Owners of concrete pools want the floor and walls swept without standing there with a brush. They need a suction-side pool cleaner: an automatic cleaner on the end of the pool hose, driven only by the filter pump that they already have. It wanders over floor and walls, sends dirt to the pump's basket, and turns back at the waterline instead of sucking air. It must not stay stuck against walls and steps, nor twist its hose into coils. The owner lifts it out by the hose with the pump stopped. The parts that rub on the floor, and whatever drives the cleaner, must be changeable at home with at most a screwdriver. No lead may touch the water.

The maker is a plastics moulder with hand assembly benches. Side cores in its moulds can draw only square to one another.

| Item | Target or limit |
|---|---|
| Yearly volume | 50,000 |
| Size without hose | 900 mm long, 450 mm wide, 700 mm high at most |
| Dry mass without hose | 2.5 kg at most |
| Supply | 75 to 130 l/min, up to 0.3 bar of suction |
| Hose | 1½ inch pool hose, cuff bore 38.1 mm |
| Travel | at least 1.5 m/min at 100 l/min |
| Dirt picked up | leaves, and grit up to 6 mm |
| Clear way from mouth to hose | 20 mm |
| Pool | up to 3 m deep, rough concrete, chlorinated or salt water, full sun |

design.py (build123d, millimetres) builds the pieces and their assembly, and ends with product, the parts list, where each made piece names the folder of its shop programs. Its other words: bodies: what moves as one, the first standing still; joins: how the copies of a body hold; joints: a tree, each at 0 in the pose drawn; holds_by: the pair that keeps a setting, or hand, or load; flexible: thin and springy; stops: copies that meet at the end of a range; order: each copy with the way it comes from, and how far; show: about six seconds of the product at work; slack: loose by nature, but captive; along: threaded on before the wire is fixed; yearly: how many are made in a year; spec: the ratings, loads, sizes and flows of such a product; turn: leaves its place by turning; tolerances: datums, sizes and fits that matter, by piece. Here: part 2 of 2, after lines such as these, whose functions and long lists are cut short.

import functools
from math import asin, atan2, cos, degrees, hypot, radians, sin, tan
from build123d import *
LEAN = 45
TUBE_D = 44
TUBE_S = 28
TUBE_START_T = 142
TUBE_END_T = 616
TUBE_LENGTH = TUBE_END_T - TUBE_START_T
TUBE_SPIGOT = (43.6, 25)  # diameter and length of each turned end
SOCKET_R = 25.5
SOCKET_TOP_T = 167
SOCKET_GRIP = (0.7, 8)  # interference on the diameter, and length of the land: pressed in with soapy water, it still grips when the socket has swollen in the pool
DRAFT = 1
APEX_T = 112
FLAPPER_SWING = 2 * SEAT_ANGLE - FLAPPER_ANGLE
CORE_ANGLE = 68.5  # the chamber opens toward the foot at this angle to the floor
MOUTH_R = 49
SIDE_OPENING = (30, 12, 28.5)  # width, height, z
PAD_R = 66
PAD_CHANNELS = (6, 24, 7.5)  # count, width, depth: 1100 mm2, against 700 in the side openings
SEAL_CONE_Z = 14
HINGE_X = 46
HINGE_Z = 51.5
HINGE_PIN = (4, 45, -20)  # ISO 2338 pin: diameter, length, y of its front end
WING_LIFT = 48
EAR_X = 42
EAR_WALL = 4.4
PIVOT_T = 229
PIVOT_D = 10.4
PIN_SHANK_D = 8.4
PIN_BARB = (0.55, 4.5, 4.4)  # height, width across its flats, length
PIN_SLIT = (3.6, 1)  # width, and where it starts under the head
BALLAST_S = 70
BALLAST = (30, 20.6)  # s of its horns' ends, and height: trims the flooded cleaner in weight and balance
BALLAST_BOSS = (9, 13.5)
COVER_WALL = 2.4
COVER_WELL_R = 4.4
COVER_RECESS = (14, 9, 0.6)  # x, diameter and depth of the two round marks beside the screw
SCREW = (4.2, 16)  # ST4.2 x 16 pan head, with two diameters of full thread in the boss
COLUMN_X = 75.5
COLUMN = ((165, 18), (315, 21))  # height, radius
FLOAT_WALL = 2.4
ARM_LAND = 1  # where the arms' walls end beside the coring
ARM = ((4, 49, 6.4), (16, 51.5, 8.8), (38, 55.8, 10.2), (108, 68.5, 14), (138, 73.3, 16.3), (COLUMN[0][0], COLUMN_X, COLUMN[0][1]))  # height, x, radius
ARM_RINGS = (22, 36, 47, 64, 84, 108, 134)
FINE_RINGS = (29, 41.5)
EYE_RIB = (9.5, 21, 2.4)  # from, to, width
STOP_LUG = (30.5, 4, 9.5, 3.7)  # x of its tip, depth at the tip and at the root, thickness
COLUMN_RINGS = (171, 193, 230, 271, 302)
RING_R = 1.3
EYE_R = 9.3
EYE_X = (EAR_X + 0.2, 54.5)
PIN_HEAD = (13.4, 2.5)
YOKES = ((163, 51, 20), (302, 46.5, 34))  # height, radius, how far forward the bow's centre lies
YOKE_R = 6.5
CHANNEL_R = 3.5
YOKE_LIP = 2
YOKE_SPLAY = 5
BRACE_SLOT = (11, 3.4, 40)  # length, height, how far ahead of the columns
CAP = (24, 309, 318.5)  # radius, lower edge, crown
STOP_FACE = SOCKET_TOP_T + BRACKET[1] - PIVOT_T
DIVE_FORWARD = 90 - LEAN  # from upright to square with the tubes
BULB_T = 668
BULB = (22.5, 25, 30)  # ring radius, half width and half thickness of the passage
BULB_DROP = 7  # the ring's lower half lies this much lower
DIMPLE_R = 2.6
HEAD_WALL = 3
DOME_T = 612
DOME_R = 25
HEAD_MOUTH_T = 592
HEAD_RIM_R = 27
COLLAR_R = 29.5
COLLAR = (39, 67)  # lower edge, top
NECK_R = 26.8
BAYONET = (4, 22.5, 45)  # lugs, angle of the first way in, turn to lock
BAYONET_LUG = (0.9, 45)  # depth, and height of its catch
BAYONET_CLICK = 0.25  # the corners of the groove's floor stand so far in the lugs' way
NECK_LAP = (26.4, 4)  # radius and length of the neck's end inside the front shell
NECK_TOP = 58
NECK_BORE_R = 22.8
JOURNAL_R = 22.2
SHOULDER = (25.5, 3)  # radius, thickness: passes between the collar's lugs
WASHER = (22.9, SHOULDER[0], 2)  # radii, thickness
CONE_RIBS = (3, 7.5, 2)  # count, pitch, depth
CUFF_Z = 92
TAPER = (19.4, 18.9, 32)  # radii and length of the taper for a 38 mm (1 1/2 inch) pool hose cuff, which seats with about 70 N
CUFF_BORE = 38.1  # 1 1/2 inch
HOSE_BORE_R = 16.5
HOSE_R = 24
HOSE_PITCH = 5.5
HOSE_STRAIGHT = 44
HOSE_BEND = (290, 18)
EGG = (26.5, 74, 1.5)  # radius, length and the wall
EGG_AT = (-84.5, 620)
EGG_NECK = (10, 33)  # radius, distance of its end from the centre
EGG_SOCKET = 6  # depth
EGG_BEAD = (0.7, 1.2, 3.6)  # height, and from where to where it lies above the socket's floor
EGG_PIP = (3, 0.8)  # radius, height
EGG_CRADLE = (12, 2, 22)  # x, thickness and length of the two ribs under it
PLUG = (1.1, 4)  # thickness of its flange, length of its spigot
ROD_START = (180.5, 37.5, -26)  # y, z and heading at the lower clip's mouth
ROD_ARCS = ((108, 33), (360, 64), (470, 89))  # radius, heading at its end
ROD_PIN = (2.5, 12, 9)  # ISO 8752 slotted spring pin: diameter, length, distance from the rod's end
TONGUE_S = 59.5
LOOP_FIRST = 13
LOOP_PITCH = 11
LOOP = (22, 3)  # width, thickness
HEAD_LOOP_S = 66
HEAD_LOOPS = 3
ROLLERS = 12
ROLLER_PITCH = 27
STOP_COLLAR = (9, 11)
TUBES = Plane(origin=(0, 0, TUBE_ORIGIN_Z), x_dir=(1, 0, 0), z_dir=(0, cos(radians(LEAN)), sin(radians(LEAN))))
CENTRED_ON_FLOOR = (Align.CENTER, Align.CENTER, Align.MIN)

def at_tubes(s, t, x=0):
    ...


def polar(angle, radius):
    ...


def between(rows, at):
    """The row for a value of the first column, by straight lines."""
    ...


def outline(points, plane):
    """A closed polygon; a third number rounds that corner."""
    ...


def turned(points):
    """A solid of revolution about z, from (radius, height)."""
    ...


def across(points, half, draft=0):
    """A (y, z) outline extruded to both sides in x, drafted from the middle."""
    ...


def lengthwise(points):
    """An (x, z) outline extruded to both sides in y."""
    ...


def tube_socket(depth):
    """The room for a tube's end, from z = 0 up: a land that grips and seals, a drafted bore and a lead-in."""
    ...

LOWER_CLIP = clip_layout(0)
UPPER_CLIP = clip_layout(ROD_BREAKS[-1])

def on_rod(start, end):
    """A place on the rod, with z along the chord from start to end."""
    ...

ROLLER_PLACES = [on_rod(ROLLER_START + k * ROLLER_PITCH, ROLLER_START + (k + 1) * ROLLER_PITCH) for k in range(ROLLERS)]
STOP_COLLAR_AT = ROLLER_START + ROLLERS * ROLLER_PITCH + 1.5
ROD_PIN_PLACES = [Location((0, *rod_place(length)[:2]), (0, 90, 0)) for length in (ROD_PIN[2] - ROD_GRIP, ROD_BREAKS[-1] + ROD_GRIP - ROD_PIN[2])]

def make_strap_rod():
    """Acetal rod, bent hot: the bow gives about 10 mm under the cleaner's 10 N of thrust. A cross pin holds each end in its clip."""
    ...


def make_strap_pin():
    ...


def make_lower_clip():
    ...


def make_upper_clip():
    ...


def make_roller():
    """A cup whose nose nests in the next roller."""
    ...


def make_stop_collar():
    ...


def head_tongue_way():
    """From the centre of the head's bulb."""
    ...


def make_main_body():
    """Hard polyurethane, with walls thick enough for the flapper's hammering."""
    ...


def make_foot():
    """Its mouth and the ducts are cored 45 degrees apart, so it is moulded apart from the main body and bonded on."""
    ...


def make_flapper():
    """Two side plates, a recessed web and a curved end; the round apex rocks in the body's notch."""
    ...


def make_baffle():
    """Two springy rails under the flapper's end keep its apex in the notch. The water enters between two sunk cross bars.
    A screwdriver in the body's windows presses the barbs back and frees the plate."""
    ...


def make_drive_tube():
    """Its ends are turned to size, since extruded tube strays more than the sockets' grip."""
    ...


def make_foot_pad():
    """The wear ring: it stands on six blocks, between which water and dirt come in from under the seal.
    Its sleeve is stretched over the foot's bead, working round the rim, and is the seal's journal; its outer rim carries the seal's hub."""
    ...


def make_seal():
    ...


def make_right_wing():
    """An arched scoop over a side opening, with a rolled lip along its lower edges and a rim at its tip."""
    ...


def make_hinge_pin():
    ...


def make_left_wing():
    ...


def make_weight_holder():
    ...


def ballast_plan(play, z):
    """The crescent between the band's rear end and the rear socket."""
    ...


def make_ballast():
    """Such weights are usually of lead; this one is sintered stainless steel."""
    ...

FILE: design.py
def make_ballast_cover():
    """Closes the band's rear end and clamps the ballast against the deck; the screw's head lies in its well."""
    height, well, seat = BALLAST[1], COVER_WELL_R, -BALLAST_BOSS[1] - 0.1
    x, d, depth = COVER_RECESS
    with BuildPart() as cover:
        extrude(ballast_plan(0.15, -height), COVER_WALL, dir=(0, 0, -1))
        with Locations((0, BALLAST_S, 0)):
            add(turned([(0, seat), (well + COVER_WALL - 0.5, seat), (well + COVER_WALL - 0.3, -height), (0, -height)]))
            add(turned([(0, seat), (SCREW[0] / 2 + 0.2, seat), (SCREW[0] / 2 + 0.2, seat - COVER_WALL), (well, seat - COVER_WALL), (well + 0.2, -height - COVER_WALL), (0, -height - COVER_WALL)]), mode=Mode.SUBTRACT)
        with Locations(*((side * x, BALLAST_S + 3, -height - COVER_WALL) for side in (1, -1))):
            Cylinder(d / 2, 2 * depth, mode=Mode.SUBTRACT)
    return cover.part


def make_ballast_screw():
    """ST4.2 x 16 pan head with a cross recess."""
    d, length = SCREW
    with BuildPart() as screw:
        add(turned([(0, -length), (0.4, -length), (d / 2, 0.8 * d - length), (d / 2, 0), (4, 0), (4, 2), (2.6, 3.5), (0, 3.5)]))
        with Locations((0, 0, 3.5)):
            Box(4.4, 0.9, 3.6, mode=Mode.SUBTRACT)
            Box(0.9, 4.4, 3.6, mode=Mode.SUBTRACT)
    return screw.part


PIN_X = EYE_X[1] - PIN_HEAD[1] + 0.2
PIN_CATCH = EAR_X - EAR_WALL - 0.25 - PIN_X
PIN_TIP = PIN_CATCH - PIN_BARB[2]


def pin_bore():
    return turned([(0, PIN_TIP), (2.8, PIN_TIP), (2.6, PIN_HEAD[1] + 0.5), (0, PIN_HEAD[1] + 0.5)])


def make_pivot_pin():
    """A hollow, split snap pin that a thumb seats with about 30 N; z = 0 is under its head."""
    head_d, head = PIN_HEAD
    (barb, flats, _), (slit, start) = PIN_BARB, PIN_SLIT
    radius, shoulder, catch = PIN_SHANK_D / 2, EAR_X - PIN_X, PIN_CATCH
    with BuildPart() as pin:
        add(turned([(0, head + 0.15), (head_d / 2 - 1.2, head - 0.25), (head_d / 2, head - 1.1), (head_d / 2, 0.1), (PIVOT_D / 2, 0), (PIVOT_D / 2, shoulder + 0.03), (radius, shoulder), (radius, catch),
                    (radius + barb, catch - 0.05), (radius + barb, catch - 0.6), (radius - barb, PIN_TIP), (0, PIN_TIP)]))
        # Flats let the barb through the ear when the prongs close
        for side in (1, -1):
            add(lengthwise([(side * x, z) for x, z in ((flats / 2, PIN_TIP - 1), (flats / 2, catch + 0.3), (radius + 1, catch + 1.5), (radius + 1, PIN_TIP - 1))]), mode=Mode.SUBTRACT)
        add(pin_bore(), mode=Mode.SUBTRACT)
        add(across([(-slit / 2, PIN_TIP - 1), (slit / 2, PIN_TIP - 1), (slit / 2, -start, 1), (-slit / 2, -start, 1)], 8), mode=Mode.SUBTRACT)
        add(across([(-0.9, head - 1.2), (0.9, head - 1.2), (0.9, head + 1), (-0.9, head + 1)], 8), mode=Mode.SUBTRACT)
    return pin.part


# ---- Dive float


def yoke_path(yoke, back):
    """Where a yoke's leg ends, so far behind the columns' plane, and where it meets the bow."""
    _, radius, forward = yoke
    x, y = polar(-YOKE_SPLAY, radius)
    root = (x + (forward - y + back) * tan(radians(YOKE_SPLAY)), back)
    return root, (x, y - forward)


def yoke_bow(yoke, section, back):
    """A section (outward, up) run round the bow and back along both legs."""
    height, radius, forward = yoke
    root, knee = yoke_path(yoke, back)
    plane = Plane(origin=(*knee, height), x_dir=(*polar(-YOKE_SPLAY, 1), 0), z_dir=(*polar(-90 - YOKE_SPLAY, 1), 0))
    with BuildPart() as bow:
        revolve(plane * section, Axis((0, -forward, 0), (0, 0, -1)), 180 - 2 * YOKE_SPLAY)
        with BuildPart():
            extrude(plane * section, hypot(root[0] - knee[0], root[1] - knee[1]), dir=-plane.z_dir)
            mirror(about=Plane.YZ)
    return bow.part


def half_round(radius, lip, flare):
    with BuildSketch() as sketch:
        with BuildLine():
            ThreePointArc((0, radius), (radius, 0), (0, -radius))
            Polyline((0, -radius), (-lip, -radius - flare), (-lip, radius + flare), (0, radius))
        make_face()
    return sketch.sketch


def arm_pocket(low, high):
    """One bay of the coring in an arm's back; both its walls end in a flat land."""
    sections = []
    for height, tilt in ((low, -DRAFT), (high, DRAFT)):
        _, x, outer = between(ARM, height)
        radius, clear = outer - FLOAT_WALL, outer + RING_R
        mouth = radius + 0.1
        land = (outer**2 - (mouth + ARM_LAND) ** 2) ** 0.5
        with BuildSketch(Plane((Pos(x, 0, height) * Rot(tilt, 0, 0)))) as section:
            with BuildLine():
                ThreePointArc((radius, 0), (0, -radius), (-radius, 0))
                Polyline((-radius, 0), (-mouth, land), (-clear, land), (-clear, 22), (clear, 22), (clear, land), (mouth, land), (radius, 0))
            make_face()
        sections.append(section.sketch)
    with BuildPart() as pocket:
        loft(sections)
    return pocket.part


def column_room():
    (low, r0), (top, r1) = COLUMN
    return Pos(COLUMN_X, 0, 0) * turned([(0, low), (r0 - FLOAT_WALL - 1.5, low), (r0 - FLOAT_WALL, low + 1.5), (r1 - FLOAT_WALL, top), (0, top)])


def side_cores(reach=EYE_X[1] + 10):
    """The eye's stepped bore and the two brace slots on the +x side."""
    seat, bore, head = EYE_X[1] - PIN_HEAD[1], PIVOT_D / 2 + 0.2, PIN_HEAD[0] / 2 + 0.3
    length, height, ahead = BRACE_SLOT
    with BuildPart() as cores:
        add(turned([(0, EYE_X[0] - 0.2), (bore, EYE_X[0] - 0.2), (bore + 0.1, seat), (head, seat), (head, reach), (0, reach)]), rotation=(0, 90, 0))
        for z, radius, _ in YOKES:
            with BuildSketch(Plane.YZ.offset(radius - 7)):
                with Locations((-ahead, z)):
                    RectangleRounded(length, height, 1.2)
            extrude(amount=reach - radius + 7)
    return cores.part


def stop_lug():
    """A plate on the arm's back, whose finger lands flat on the bracket's top when the float is square to the tubes."""
    height, x, radius = between(ARM, ARM_RINGS[0])
    tip, thin, deep, thick = STOP_LUG
    face, root, half = STOP_FACE, x - radius - RING_R, thick / 2
    with BuildPart() as lug:
        plan = [(x + radius - 2, 0), (x + radius - 3, radius - 3), (root + 1, face + deep, 3), (tip, face + thin), (tip, face), (root, face), (root + 0.2, 0)]
        extrude(outline(plan, Plane.XY.offset(height)), 5, both=True)
        add(across([(0, height - half), (face + deep, height - half + 0.25), (face + deep, height + half - 0.25), (0, height + half)], 100), mode=Mode.INTERSECT)
    return lug.part


@functools.cache
def make_dive_float():
    (low, r0), (top, r1) = COLUMN
    with BuildPart() as leg:
        for height, x, radius in ARM:
            with BuildSketch(Plane.XY.offset(height)):
                with Locations((x, 0)):
                    Circle(radius)
        loft(ruled=True)
        with Locations((COLUMN_X, 0, low)):
            Cone(r0, r1, top - low, align=CENTRED_ON_FLOOR)
        for height, x, radius in [*(between(ARM, z) for z in (*ARM_RINGS, *FINE_RINGS)), *((z, COLUMN_X, between(COLUMN, z)[1]) for z in COLUMN_RINGS)]:
            with Locations((x, 0, height)):
                Torus(radius - 0.1, RING_R)
        add(turned([(0, EYE_X[0]), (EYE_R, EYE_X[0] + 0.4), (EYE_R, EYE_X[1] - 0.2), (0, EYE_X[1] + 0.4)]), rotation=(0, 90, 0))
        for start, end in zip((EYE_R + 1, *ARM_RINGS), (*ARM_RINGS, low - 1.4)):
            add(arm_pocket(start + 1.9, end - 1.9), mode=Mode.SUBTRACT)
        add(stop_lug())
        # Short rib above the eye
        flank = [(x + radius, height) for height, x, radius in (between(ARM, z) for z in EYE_RIB[:2])]
        extrude(outline([*((x + 1.2, z) for x, z in flank), *((x - 1.5, z) for x, z in reversed(flank))], Plane.XZ), EYE_RIB[2] / 2, both=True)
    with BuildPart() as dive:
        add(leg.part)
        # Gussets tie each yoke to the column's front
        for z, radius, _ in YOKES:
            with BuildPart():
                extrude(outline([(radius + 6, 0), (radius + 4, -28), (COLUMN_X - 6, -between(COLUMN, z)[1] + 2), (COLUMN_X - 6, 0)], Plane.XY.offset(z - 5)), 10, dir=(0, 0, 1))
                add(across([(-35, z - 1.9), (0, z - 2.5), (0, z + 2.5), (-35, z + 1.9)], 100), mode=Mode.INTERSECT)
        mirror(about=Plane.YZ)
        for yoke in YOKES:
            add(yoke_bow(yoke, half_round(YOKE_R, YOKE_LIP, -0.5), 2))
            add(yoke_bow(yoke, half_round(CHANNEL_R, YOKE_LIP + 1, 0.7), 14), mode=Mode.SUBTRACT)
        for room in (column_room(), side_cores()):
            add(room, mode=Mode.SUBTRACT)
            add(room.mirror(Plane.YZ), mode=Mode.SUBTRACT)
    return dive.part


def make_float_cap():
    """Spin welded over a column's mouth; z = 0 lies on its rim."""
    radius, edge, crown = CAP
    top, mouth = COLUMN[1]
    rise = crown - top
    with BuildPart() as cap:
        with BuildSketch(Plane.XZ) as section:
            with BuildLine():
                Polyline((6, rise), (0, rise), (0, rise - 2.6), (6, rise - 2.6), (mouth - 3, 0), (mouth + 0.03, 0), (mouth + 0.15, edge - top), (radius, edge - top), (radius - 0.2, 2.6))
                TangentArc((6, rise), (radius - 0.2, 2.6), tangent=(1, 0))
            make_face()
            fillet(section.vertices().sort_by(Axis.X)[-2], 2)
        revolve(axis=Axis.Z)
    return cap.part


def rear_stop():
    """How far the float turns back from upright until its upper yoke lies on the front tube."""
    height, radius, forward = YOKES[1]
    depth, height = radius + forward - YOKE_LIP, height + YOKE_R - 0.5
    return 90 - LEAN + degrees(atan2(depth, height) - asin((TUBE_S + TUBE_D / 2) / hypot(depth, height)))


# ---- Head and swivel


def dome(radius, t, swell, angle):
    """The U passage over both tubes: half a wheel about x."""
    reach = TUBE_S + radius
    with BuildPart() as part:
        with BuildSketch(Plane.XZ) as section:
            with BuildLine():
                ThreePointArc((radius, TUBE_S), (0, reach), (-radius, TUBE_S))
                Polyline((-radius, TUBE_S), (-radius - swell, 0), (radius + swell, 0), (radius, TUBE_S))
            make_face()
        revolve(section.sketch.rotate(Axis.X, -angle / 2), Axis.X, angle)
    return Pos(0, 0, t - BULB_T) * part.part


def round_bulb(section, span):
    """A section run down both flanks of the bulb, and on round the ring by span at each end."""
    with BuildPart() as part:
        revolve(section, Axis((0, 0, 0), (0, -1, 0)), span)
        extrude(section, BULB_DROP, dir=(0, 0, -1))
        revolve(Pos(0, 0, -BULB_DROP) * section, Axis((0, 0, -BULB_DROP), (0, 1, 0)), span)
        mirror(about=Plane.YZ)
    return part.part


def bulb(less):
    """The ring about y in which the two outlets run from the U passage to the neck."""
    ring, wide, thick = BULB
    eye = DIMPLE_R + less
    with BuildSketch() as section:
        with Locations((ring, 0)):
            Ellipse(wide - less, thick - less)
        Polygon((eye - 0.25, 0), (eye + 0.5, -40), (60, -40), (60, 40), (eye + 0.5, 40), align=None, mode=Mode.INTERSECT)
    return round_bulb(section.sketch, 90)


def head_socket():
    """The room for the rear tube, up into the U passage."""
    return Pos(0, TUBE_S, TUBE_END_T - BULB_T) * Rot(180, 0, 0) * tube_socket(TUBE_END_T - HEAD_MOUTH_T)


def u_passage():
    """A little narrower than the tubes, so that their ends have a stop."""
    return dome(TUBE_D / 2 - 1.2, TUBE_END_T - 1.7, 1, 178)


@functools.cache
def head_shell():
    """What both shells have in common, as the rear one: half of the ring, of the U passage and of the collar's shoulder, and one tube socket.
    Hard polyurethane like the body, so that the socket stretches over the tube."""
    mouth, web = HEAD_MOUTH_T - BULB_T, DOME_T - BULB_T
    with BuildPart() as shell:
        add(bulb(0))
        Cylinder(DIMPLE_R + 2, 2 * HEAD_WALL, rotation=(90, 0, 0))
        add(dome(DOME_R, DOME_T, 1, 182))
        add(turned([(0, BULB[0]), (COLLAR_R, BULB[0]), (COLLAR_R, COLLAR[0]), (0, COLLAR[0])]))
        with Locations((0, TUBE_S, mouth)):
            add(turned([(0, 0), (HEAD_RIM_R - 0.6, 0), (HEAD_RIM_R, 0.8), (HEAD_RIM_R, 3.4), (SOCKET_R + 0.2, 4.4), (DOME_R - 0.4, web - mouth + 1), (0, web - mouth + 1)]))
        # Bridge between the rims of the two sockets
        with Locations((0, 0, mouth + 2.1)):
            Box(14, 5.6, 2.2)
        add(bulb(HEAD_WALL), mode=Mode.SUBTRACT)
        add(u_passage(), mode=Mode.SUBTRACT)
        add(turned([(0, BULB[0]), (COLLAR_R - 3.3, BULB[0]), (COLLAR_R - 3.3, COLLAR[0]), (COLLAR_R + 1, COLLAR[0]), (COLLAR_R + 1, NECK_TOP), (0, NECK_TOP)]), mode=Mode.SUBTRACT)
        add(head_socket(), mode=Mode.SUBTRACT)
        Box(200, 100, 300, align=(Align.CENTER, Align.MAX, Align.CENTER), mode=Mode.SUBTRACT)
    return shell.part


def seam_step(inner, outer, high, span):
    """The step in the bulb's rim that locates the two shells, measured from the rim's inner edge."""
    bore = BULB[0] + BULB[1] - HEAD_WALL
    return round_bulb(outline([(bore + inner, -1), (bore + outer, -1), (bore + outer, high), (bore + inner, high)], Plane.XY), span)


def neck_bore():
    return turned([(0, COLLAR[0] - NECK_LAP[1] - 1), (NECK_BORE_R - 0.1, COLLAR[0] - NECK_LAP[1] - 1), (NECK_BORE_R + 0.1, NECK_TOP), (0, NECK_TOP)])


def chords(profile, start):
    """A (radius, height) outline run straight across the neck at each of the bayonet's places."""
    with BuildPart() as part:
        with PolarLocations(0, BAYONET[0], start):
            add(extrude(outline(profile, Plane.XZ), 10, both=True, mode=Mode.PRIVATE))
    return part.part


def make_head_rear():
    """It carries the whole neck, so that no seam crosses the swivel's bore, thrust face or bayonet."""
    (lap_r, lap), shoulder = NECK_LAP, COLLAR[0]
    (_, way_in, turn), (depth, catch) = BAYONET, BAYONET_LUG
    flat = NECK_R - depth - 0.05
    floor = flat + BAYONET_CLICK
    with BuildPart() as head:
        add(turned([(0, shoulder - lap - 1), (lap_r, shoulder - lap - 1), (lap_r, shoulder), (NECK_R, shoulder), (NECK_R, catch - 4.2), (floor, catch - 2.2), (floor, catch - 0.3), (NECK_R, catch + 0.05),
                    (NECK_R - 0.25, NECK_TOP - 0.5), (NECK_R - 0.7, NECK_TOP), (0, NECK_TOP)]))
        # Flats: four let the collar's lugs down to the groove, and on four they click home
        add(chords([(flat, catch - 2), (NECK_R + 1, catch - 5), (NECK_R + 1, NECK_TOP + 1), (flat, NECK_TOP + 1)], way_in), mode=Mode.SUBTRACT)
        add(chords([(flat, catch - 2), (NECK_R + 1, catch - 5), (NECK_R + 1, catch + 0.55), (flat, catch - 0.4)], way_in + turn), mode=Mode.SUBTRACT)
        add(across([(-30, shoulder - lap + 0.5), (30, shoulder - lap - 0.5), (30, 0), (-30, 0)], 30), mode=Mode.SUBTRACT)
        add(neck_bore(), mode=Mode.SUBTRACT)
        add(head_shell())
        for k in range(HEAD_LOOPS):
            with BuildSketch(Plane.XZ.offset(-HEAD_LOOP_S)):
                with Locations((0, UPPER_CLIP[0] + LOOP_FIRST + k * LOOP_PITCH - BULB_T)):
                    Rectangle(LOOP[0], LOOP[1] - 0.15)
            extrude(amount=HEAD_LOOP_S - TUBE_S - 15, taper=-0.6)
        add(head_socket(), mode=Mode.SUBTRACT)
        add(u_passage(), mode=Mode.SUBTRACT)
        add(head_tongue_way(), mode=Mode.SUBTRACT)
        add(seam_step(-1, 1.5, 1.7, 40.5), mode=Mode.SUBTRACT)
    return head.part


def make_head_front():
    neck_r, neck = EGG_NECK
    bead, first, last = EGG_BEAD
    bore, (rib_x, thick, length) = neck_r - 0.1, EGG_CRADLE
    seat = Plane(origin=(0, EGG_AT[0] + neck, EGG_AT[1] - BULB_T), x_dir=(1, 0, 0), z_dir=(0, -1, 0))
    with BuildPart() as head:
        add(head_shell())
        mirror(about=Plane.XZ, mode=Mode.REPLACE)
        with Locations((0, 0, COLLAR[0] - NECK_LAP[1] - 0.3)):
            Cylinder(NECK_LAP[0] + 0.05, 2 * NECK_LAP[1], align=CENTRED_ON_FLOOR, mode=Mode.SUBTRACT)
        # Two ribs steady the small float
        crest = neck - (EGG[0] ** 2 - (rib_x - thick / 2) ** 2) ** 0.5
        for side in (1, -1):
            with BuildSketch(seat.offset(-8)):
                with Locations((side * rib_x, 0)):
                    Rectangle(thick + 0.3, length)
            extrude(amount=crest + 8, taper=0.5)
        # Blind socket that grips the small float's neck, with a groove for its bead
        with Locations(seat):
            add(turned([(0, -5), (neck_r + 2.5, -5), (neck_r + 2.2, EGG_SOCKET), (0, EGG_SOCKET)]))
            add(turned([(0, 0), (bore, 0), (bore, first - 0.2), (neck_r + bead, last - 1.4), (neck_r + bead, last - 0.6), (bore, last + 0.1), (bore + 0.03, EGG_SOCKET - 0.8), (bore + 0.8, EGG_SOCKET), (0, EGG_SOCKET)]), mode=Mode.SUBTRACT)
        for room in (head_socket(), u_passage()):
            add(room.mirror(Plane.XZ), mode=Mode.SUBTRACT)
        add(seam_step(0.1, 1.4, 1.5, 40))
    return head.part


def egg(less, past=0):
    radius, length, _ = EGG
    neck_r, neck = EGG_NECK
    bead, first, last = EGG_BEAD
    with BuildPart() as part:
        with BuildSketch(Plane.XZ):
            SlotOverall(length - 2 * less, 2 * (radius - less), rotation=90)
            split(bisect_by=Plane.YZ, keep=Keep.BOTTOM)
        revolve(axis=Axis.Z)
        with Locations((0, 0, less - length / 2 - EGG_PIP[1])):
            Cone(EGG_PIP[0] - 0.5 - less / 2, EGG_PIP[0] + 0.5 - less / 2, 2, align=CENTRED_ON_FLOOR)
        Cylinder(neck_r - less, neck - PLUG[0] + past, rotation=(-90, 0, 0), align=CENTRED_ON_FLOOR)
        with Locations(Plane.XZ.offset(-neck)):
            add(turned([(0, first), (neck_r - less, first), (neck_r - less + bead, last - 1.3), (neck_r - less + bead, last - 0.7), (neck_r - less, last), (0, last)]))
    return part.part


def make_small_float():
    with BuildPart() as ball:
        add(egg(0))
        add(egg(EGG[2], 1), mode=Mode.SUBTRACT)
    return ball.part


def make_float_plug():
    """Welded into the small float's neck, so that the float is tight by itself; z = 0 is its outer face."""
    (flange, spigot), rim, bore = PLUG, EGG_NECK[0] - 0.3, EGG_NECK[0] - EGG[2] - 0.2
    with BuildPart() as plug:
        add(turned([(0, 0), (rim, 0), (rim, flange), (bore, flange), (bore - 0.05, flange + spigot - 0.5), (bore - 0.5, flange + spigot), (bore - 1.3, flange + spigot), (bore - 1.4, flange + 0.4, 0.5), (0, flange + 0.4)]))
    return plug.part


# Suction draws the cone into the head with about 50 N, so the washer lies between the neck and the cone's shoulder
WASHER_Z = NECK_TOP + 0.05
CONE_Z = WASHER_Z + WASHER[2] + 0.05
SHOULDER_TOP = CONE_Z + SHOULDER[1]
FLANGE_UNDER = SHOULDER_TOP + 0.35


def make_swivel_cone():
    """A pilot in the neck, the thrust shoulder, three grip ribs and the hose taper."""
    count, pitch, depth = CONE_RIBS
    big, small, length = TAPER
    ribs = []
    for k in range(count):
        z = CUFF_Z - (count - k) * pitch
        ribs += [(JOURNAL_R - 0.2, z), (JOURNAL_R - depth, z + 0.8, 0.7), (JOURNAL_R - depth, z + 2.8, 0.7), (JOURNAL_R - 0.2, z + 3.6)]
    with BuildPart() as cone:
        add(turned([(JOURNAL_R - 2.2, NECK_TOP - 9), (JOURNAL_R - 0.3, NECK_TOP - 9), (JOURNAL_R + 0.2, NECK_TOP - 8), (JOURNAL_R + 0.35, CONE_Z, 0.5), (SHOULDER[0], CONE_Z), (SHOULDER[0], SHOULDER_TOP), (JOURNAL_R, SHOULDER_TOP),
                    *ribs, (JOURNAL_R - 0.2, CUFF_Z), (big, CUFF_Z), (small, CUFF_Z + length - 1), (small - 0.7, CUFF_Z + length), (HOSE_BORE_R, CUFF_Z + length), (HOSE_BORE_R + 0.4, CUFF_Z + 1),
                    (JOURNAL_R - 4, CUFF_Z - 3), (JOURNAL_R - 3.7, COLLAR[1] + 2), (JOURNAL_R - 2.4, SHOULDER_TOP)]))
    return cone.part


def make_bearing_washer():
    with BuildPart() as washer:
        with BuildSketch():
            Circle(WASHER[1])
            Circle(WASHER[0], mode=Mode.SUBTRACT)
        extrude(amount=WASHER[2])
    return washer.part


def make_retaining_collar():
    """A bayonet ring that comes off by hand with an eighth of a turn; its flange keeps the cone in when the cleaner is lifted by its hose."""
    (low, top), (_, way_in, turn), (depth, catch) = COLLAR, BAYONET, BAYONET_LUG
    bore, tip = NECK_R + 0.1, NECK_R - depth
    with BuildPart() as collar:
        add(turned([(bore + 0.5, low), (COLLAR_R, low), (COLLAR_R - 0.3, top, 2), (JOURNAL_R + 0.35, top), (JOURNAL_R + 0.3, FLANGE_UNDER), (bore - 0.3, FLANGE_UNDER, 0.7), (bore + 0.1, low + 1)]))
        with BuildPart():
            add(chords([(tip, catch - 1.7), (bore + 1, catch - 4.7), (bore + 1, catch + 0.5), (tip, catch - 0.5)], way_in + turn))
            Cylinder(bore + 1, 2 * top, mode=Mode.INTERSECT)
    return collar.part


def hose_place(length):
    """A plane across the hose, so far from the cuff's end."""
    radius, _ = HOSE_BEND
    angle = max(length - HOSE_STRAIGHT, 0) / radius
    return Plane(origin=(0, radius * (1 - cos(angle)), min(length, HOSE_STRAIGHT) + radius * sin(angle)), x_dir=(1, 0, 0), z_dir=(0, sin(angle), cos(angle)))


HOSE_LENGTH = HOSE_STRAIGHT + HOSE_BEND[0] * radians(HOSE_BEND[1])


def make_hose():
    length, bore = TAPER[2], 20
    core, cuff = HOSE_R - 2.6, 17
    with BuildPart() as hose:
        add(turned([(CUFF_BORE / 2, 0), (HOSE_R - 1.5, 0), (HOSE_R + 0.5, 2), (HOSE_R + 0.5, 6), (HOSE_R - 0.5, cuff), (core, cuff + 1), (core, HOSE_STRAIGHT), (bore, HOSE_STRAIGHT), (bore, length + 2), (CUFF_BORE / 2, length - 1)]))
        with BuildSketch(hose_place(HOSE_STRAIGHT)):
            Circle(core)
            Circle(bore, mode=Mode.SUBTRACT)
        revolve(axis=Axis((0, HOSE_BEND[0], HOSE_STRAIGHT), (-1, 0, 0)), revolution_arc=HOSE_BEND[1])
        with Locations(*(hose_place(cuff + 2 + k * HOSE_PITCH) for k in range(int((HOSE_LENGTH - cuff - 2) / HOSE_PITCH)))):
            add(turned([(core - 0.7, 0), (HOSE_R - 0.7, 0.4), (HOSE_R, 1.2), (HOSE_R, 2.6), (HOSE_R - 0.7, 3.4), (core - 0.7, 3.8)]))
    return hose.part


HEAD = TUBES.location * Pos(0, 0, BULB_T)
HOLDER = TUBES.location * Pos(0, 0, SOCKET_TOP_T)
PIVOT = at_tubes(0, PIVOT_T)

if __name__ == "__main__":
    tube, cap, pin, roller = make_drive_tube(), make_float_cap(), make_pivot_pin(), make_roller()
    hinge_pin, strap_pin = make_hinge_pin(), make_strap_pin()
    assembly = Compound(children=[
        Location() * make_main_body(),  # Main body-1
        Location() * make_foot(),  # Foot-1
        TUBES.location * Location((0, 0, APEX_T), (FLAPPER_SWING / 2, 0, 0)) * make_flapper(),  # Flapper-1
        TUBES.location * Location((0, 0, APEX_T)) * make_baffle(),  # Baffle plate-1
        Location() * make_foot_pad(),  # Foot pad-1
        Location() * make_seal(),  # Seal-1
        Location() * make_right_wing(),  # Right wing-1
        Location() * make_left_wing(),  # Left wing-1
        *[Location((side * HINGE_X, HINGE_PIN[2], HINGE_Z), (-90, 0, 0)) * hinge_pin for side in (1, -1)],  # Hinge pin
        *[TUBES.location * Location((0, s, TUBE_START_T)) * tube for s in (-TUBE_S, TUBE_S)],  # Drive tube
        HOLDER * make_weight_holder(),  # Weight holder-1
        HOLDER * make_ballast(),  # Ballast-1
        HOLDER * make_ballast_cover(),  # Ballast cover-1
        HOLDER * Location((0, BALLAST_S, -BALLAST_BOSS[1] - 0.1 - COVER_WALL), (180, 0, 0)) * make_ballast_screw(),  # Ballast screw-1
        Location(PIVOT) * make_dive_float(),  # Dive float-1
        *[Location(PIVOT + Vector(side * COLUMN_X, 0, COLUMN[1][0])) * cap for side in (1, -1)],  # Float cap
        *[Location(PIVOT + Vector(side * PIN_X, 0, 0), (0, side * 90, 0)) * pin for side in (1, -1)],  # Pivot pin
        HEAD * make_head_front(),  # Head front-1
        HEAD * make_head_rear(),  # Head rear-1
        TUBES.location * Location((0, *EGG_AT)) * make_small_float(),  # Small float-1
        TUBES.location * Location((0, EGG_AT[0] + EGG_NECK[1], EGG_AT[1]), (90, 0, 0)) * make_float_plug(),  # Float plug-1
        HEAD * make_swivel_cone(),  # Swivel cone-1
        HEAD * Location((0, 0, WASHER_Z)) * make_bearing_washer(),  # Bearing washer-1
        HEAD * make_retaining_collar(),  # Retaining collar-1
        HEAD * Location((0, 0, CUFF_Z)) * make_hose(),  # Hose-1
        Location() * make_strap_rod(),  # Strap rod-1
        TUBES.location * Location((0, TONGUE_S, LOWER_CLIP[0]), (0, 180, 0)) * make_lower_clip(),  # Lower clip-1
        TUBES.location * Location((0, TONGUE_S, UPPER_CLIP[0])) * make_upper_clip(),  # Upper clip-1
        *[place * strap_pin for place in ROD_PIN_PLACES],  # Strap pin
        *[place * roller for place in ROLLER_PLACES],  # Roller
        on_rod(STOP_COLLAR_AT, STOP_COLLAR_AT + 1.6 * STOP_COLLAR[1]) * make_stop_collar(),  # Stop collar-1
    ])

ALONG, BACK = list(TUBES.z_dir), list(-TUBES.z_dir)
INTO_FOOT = [0, *polar(CORE_ANGLE, -140)]
ROLLER_NUMBERS = range(1, ROLLERS + 1)
DIVE_BACK = round(rear_stop(), 1)
LIGHT, DARK = "#8fbbe0 plastic", "#33308f plastic"


def made(name, material, finish):
    return {name: {"folder": name.lower().replace(" ", "_"), "material": material, "finish": finish}}


# No motor, cable or board: the pool's pump is the only supply. At 100 l/min the water runs at 1.3 m/s in the open tube. The flapper stops its
# 0.6 kg about twelve times a second, and each jolt of 0.8 N s moves the cleaner an estimated 2 to 3 mm, or some 2 m a minute.
# It works flooded: it then weighs 130 to 180 g, which act within 30 mm of the pad's centre; its floats keep it upright and suction holds it down.
product = {
    "name": "Twin-tube suction-side pool cleaner",
    "yearly": 50000,
    "pieces": {  # polyether polyurethane: body, foot and head 60 Shore D; flapper, pad, wings and stop collar 95 Shore A; seal 85 Shore A
        **made("Main body", "TPU", LIGHT),
        **made("Foot", "TPU", LIGHT),
        **made("Flapper", "TPU", LIGHT),
        **made("Baffle plate", "PP", LIGHT),
        **made("Foot pad", "TPU", LIGHT),
        **made("Seal", "TPU", DARK),
        **made("Right wing", "TPU", LIGHT),
        **made("Left wing", "TPU", LIGHT),
        "Hinge pin": {"bought": f"ISO2338 {HINGE_PIN[0]}x{HINGE_PIN[1]}", "material": "stainless steel 316", "finish": "stainless steel"},
        **made("Drive tube", "PVC", DARK),
        **made("Weight holder", "PP", DARK),
        **made("Ballast", "sintered stainless steel", "stainless steel"),
        **made("Ballast cover", "PP", DARK),
        "Ballast screw": {"bought": "TAPPING 4.2x16", "material": "stainless steel 316", "finish": "stainless steel"},
        **made("Dive float", "HDPE", DARK),
        **made("Float cap", "HDPE", DARK),
        **made("Pivot pin", "acetal (POM)", DARK),
        **made("Head front", "TPU", LIGHT),
        **made("Head rear", "TPU", LIGHT),
        **made("Small float", "ASA", LIGHT),
        **made("Float plug", "ASA", LIGHT),
        **made("Swivel cone", "acetal (POM)", LIGHT),
        **made("Bearing washer", "PTFE", "white plastic"),
        **made("Retaining collar", "PP", LIGHT),
        "Hose": {"bought": "corrugated pool hose 38 mm with cuff", "material": "soft EVA (TPE)", "finish": "#86bccb plastic", "grams": 45},
        **made("Strap rod", "acetal (POM)", "#8cc3d6 plastic"),  # this and the other acetal pieces in a UV-stabilised copolymer
        **made("Lower clip", "PP", LIGHT),
        **made("Upper clip", "PP", LIGHT),
        "Strap pin": {"bought": f"slotted spring pin ISO 8752 {ROD_PIN[0]} x {ROD_PIN[1]}, stainless", "material": "stainless spring steel 301", "finish": "stainless steel", "grams": 0.3, "flexible": True},
        **made("Roller", "HDPE", DARK),
        **made("Stop collar", "TPU", DARK),
    },
    "bodies": {
        "body": ["Main body-1"],
        "flapper": ["Flapper-1"],
        "seal": ["Seal-1"],
        "right wing": ["Right wing-1"],
        "left wing": ["Left wing-1"],
        "dive float": ["Dive float-1", "Float cap-1", "Float cap-2"],
        "swivel": ["Swivel cone-1", "Hose-1"],
        **{f"roller {k}": [f"Roller-{k}"] for k in ROLLER_NUMBERS},
    },

    "joins": [
        ["Baffle plate-1", "Main body-1", "snap"],
        ["Foot-1", "Main body-1", "glue"],  # solvent welded, which takes no length and throws no bead
        *[[f"Hinge pin-{k}", "Foot-1", "press"] for k in (1, 2)],
        ["Foot pad-1", "Foot-1", "snap"],
        ["Weight holder-1", "Main body-1", "snap"],
        *[[f"Drive tube-{k}", "Main body-1", "press"] for k in (1, 2)],
        ["Drive tube-1", "Head front-1", "press"],
        ["Drive tube-2", "Head rear-1", "press"],
        ["Head front-1", "Head rear-1", "glue"],  # solvent welded at a stepped seam, which suction presses shut
        ["Small float-1", "Head front-1", "snap"],
        ["Float plug-1", "Small float-1", "weld"],  # spin weld
        ["Hose-1", "Swivel cone-1", "press"],
        *[[f"Float cap-{k}", "Dive float-1", "weld"] for k in (1, 2)],  # spin welds
        *[[f"Pivot pin-{k}", "Weight holder-1", "snap"] for k in (1, 2)],
        ["Lower clip-1", "Main body-1", "snap"],
        ["Upper clip-1", "Head rear-1", "snap"],
        ["Stop collar-1", "Strap rod-1", "press"],
        *[[f"Strap pin-{k}", other, "press"] for k, clip in ((1, "Lower clip-1"), (2, "Upper clip-1")) for other in (clip, "Strap rod-1")],
    ],
    "joints": [
        {"name": "flapper", "type": "hinge", "on": "body", "moves": "flapper", "at": list(at_tubes(0, APEX_T)), "axis": [-1, 0, 0], "range": [0, FLAPPER_SWING], "holds_by": "load"},
        # Buoyancy keeps the float upright between its stops; on a wall its lugs bear on the bracket, and its lift turns the cleaner
        {"name": "dive", "type": "hinge", "on": "body", "moves": "dive float", "at": list(PIVOT), "axis": [1, 0, 0], "range": [-DIVE_BACK, DIVE_FORWARD], "holds_by": "load"},
        {"name": "swivel", "type": "hinge", "on": "body", "moves": "swivel", "at": list(at_tubes(0, BULB_T + WASHER_Z)), "axis": ALONG, "holds_by": "load"},
        {"name": "seal", "type": "hinge", "on": "body", "moves": "seal", "at": [0, 0, SEAL_CONE_Z], "axis": [0, 0, 1]},
        {"name": "right wing", "type": "hinge", "on": "body", "moves": "right wing", "at": [HINGE_X, 0, HINGE_Z], "axis": [0, -1, 0], "range": [0, WING_LIFT], "holds_by": "load"},
        {"name": "left wing", "type": "hinge", "on": "body", "moves": "left wing", "at": [-HINGE_X, 0, HINGE_Z], "axis": [0, 1, 0], "range": [0, WING_LIFT], "holds_by": "load"},
        *[{"name": f"roller {k}", "type": "hinge", "on": "body", "moves": f"roller {k}", "at": list((place * Pos(0, 0, ROLLER_PITCH)).position), "axis": list(Plane(place).z_dir), "slack": True}
          for k, place in zip(ROLLER_NUMBERS, ROLLER_PLACES)],
    ],
    "stops": [
        {"joint": "flapper", "at": 0, "between": ["Flapper-1", "Main body-1"]},
        {"joint": "flapper", "at": FLAPPER_SWING, "between": ["Flapper-1", "Main body-1"]},
        {"joint": "dive", "at": -DIVE_BACK, "between": ["Dive float-1", "Drive tube-1"]},
        {"joint": "dive", "at": DIVE_FORWARD, "between": ["Dive float-1", "Weight holder-1"]},
        *[{"joint": f"{side.lower()} wing", "at": at, "between": [f"{side} wing-1", other]} for side in ("Right", "Left") for at, other in ((0, "Seal-1"), (WING_LIFT, "Foot-1"))],
    ],
    "order": [
        {"put": ["Main body-1"]},
        {"put": ["Foot-1"], "from": BACK, "travel": 80},
        {"put": ["Flapper-1"], "path": [INTO_FOOT]},
        {"put": ["Baffle plate-1"], "path": [INTO_FOOT]},
        {"put": ["Seal-1"], "from": [0, 0, -1], "travel": 30},
        {"put": ["Foot pad-1"], "from": [0, 0, -1], "travel": 30},
        {"put": ["Right wing-1"], "from": [1, 0, 0], "travel": 40},
        {"put": ["Left wing-1"], "from": [-1, 0, 0], "travel": 40},
        {"put": ["Hinge pin-1", "Hinge pin-2"], "from": [0, 1, 0], "travel": 60},
        {"group": "holder", "steps": [
            {"put": ["Weight holder-1"]},
            {"put": ["Ballast-1"], "from": BACK, "travel": 30},
            {"put": ["Ballast cover-1"], "from": BACK, "travel": 30},
            {"put": ["Ballast screw-1"], "from": BACK, "travel": 30},
        ]},
        {"put": ["@holder"], "path": [list(TUBES.z_dir * 40), [150, 0, 0]]},
        {"put": ["Drive tube-1", "Drive tube-2"], "from": ALONG, "travel": 110},
        {"group": "strap", "steps": [
            {"put": ["Strap rod-1"]},
            {"put": ["Stop collar-1"], "along": "Strap rod-1"},
            *[{"put": [f"Roller-{k}"], "along": "Strap rod-1"} for k in reversed(ROLLER_NUMBERS)],
            {"put": ["Lower clip-1"], "from": [0, *polar(ROD_START[2], -1)], "travel": 25},
            {"put": ["Upper clip-1"], "from": [0, *polar(ROD_ARCS[-1][1], 1)], "travel": 25},
            {"put": ["Strap pin-1", "Strap pin-2"], "from": [1, 0, 0], "travel": 20},
        ]},
        {"put": ["@strap"], "path": [list(TUBES.z_dir * 29.5), list(TUBES.y_dir * 60)]},
        {"group": "small float", "steps": [{"put": ["Small float-1"]}, {"put": ["Float plug-1"], "from": list(TUBES.y_dir), "travel": 15}]},
        {"group": "head", "steps": [
            {"put": ["Head rear-1"]},
            {"put": ["Head front-1"], "from": list(-TUBES.y_dir), "travel": 40},
            {"put": ["@small float"], "from": list(-TUBES.y_dir), "travel": 20},
            {"put": ["Bearing washer-1"], "from": ALONG, "travel": 20},
            {"put": ["Swivel cone-1"], "from": ALONG, "travel": 20},
            {"put": ["Retaining collar-1"], "turn": {"at": list(HEAD.position), "axis": ALONG, "angle": -BAYONET[2]}, "from": ALONG, "travel": 90},
        ]},
        {"put": ["@head"], "from": ALONG, "travel": 60},
        {"group": "float", "steps": [{"put": ["Dive float-1"]}, {"put": ["Float cap-1", "Float cap-2"], "from": [0, 0, 1], "travel": 20}]},
        {"put": ["@float"], "from": [0, 0, 1], "travel": 150},
        {"put": ["Pivot pin-1"], "from": [1, 0, 0], "travel": 25},
        {"put": ["Pivot pin-2"], "from": [-1, 0, 0], "travel": 25},
        {"put": ["Hose-1"], "from": ALONG, "travel": 45},
    ],
    "tolerances": {  # the tubes' grip in their sockets
        "Drive tube": {"features": [{"at": [TUBE_SPIGOT[0] / 2, 0, z], "size": "h8"} for z in (SOCKET_GRIP[1] / 2, TUBE_LENGTH - SOCKET_GRIP[1] / 2)]},
    },
    "show": [
        {"move": {"flapper": FLAPPER_SWING * (k % 2 == 0), "dive": dive, "swivel": 45 * (k + 1), "seal": 15 * (k + 1), "right wing": right, "left wing": left, **{f"roller {n}": 90 * (k + 1) for n in ROLLER_NUMBERS}},
         "seconds": 0.75, "steady": True}
        for k, (dive, right, left) in enumerate(((15, 15, 0), (30, 30, 0), (44, 15, 0), (30, 0, 15), (15, 0, 30), (0, 0, 15), (-15, 0, 0), (0, 0, 0)))
    ],
    "spec": {
        "grams": 2100,
        # The 0.3 bar is the pump's suction, below the pool's pressure
        "flows": [  # from the foot's mouth through each tube, then from a side opening and from a channel of the pad
            {"of": "water", "bar": 0.3, "in": inlet, "out": list((HEAD * Pos(0, 0, CUFF_Z + HOSE_STRAIGHT)).position), "open": {"flapper": flapper}, "bore": bore}
            for inlet, flapper, bore in (([0, 0, 6], 0, 20), ([0, 0, 6], FLAPPER_SWING, 20), ([MOUTH_R, 0, SIDE_OPENING[2]], 0, 11), ([PAD_R - 4, 0, PAD_CHANNELS[2] / 2], 0, 7))
        ],
    },
}
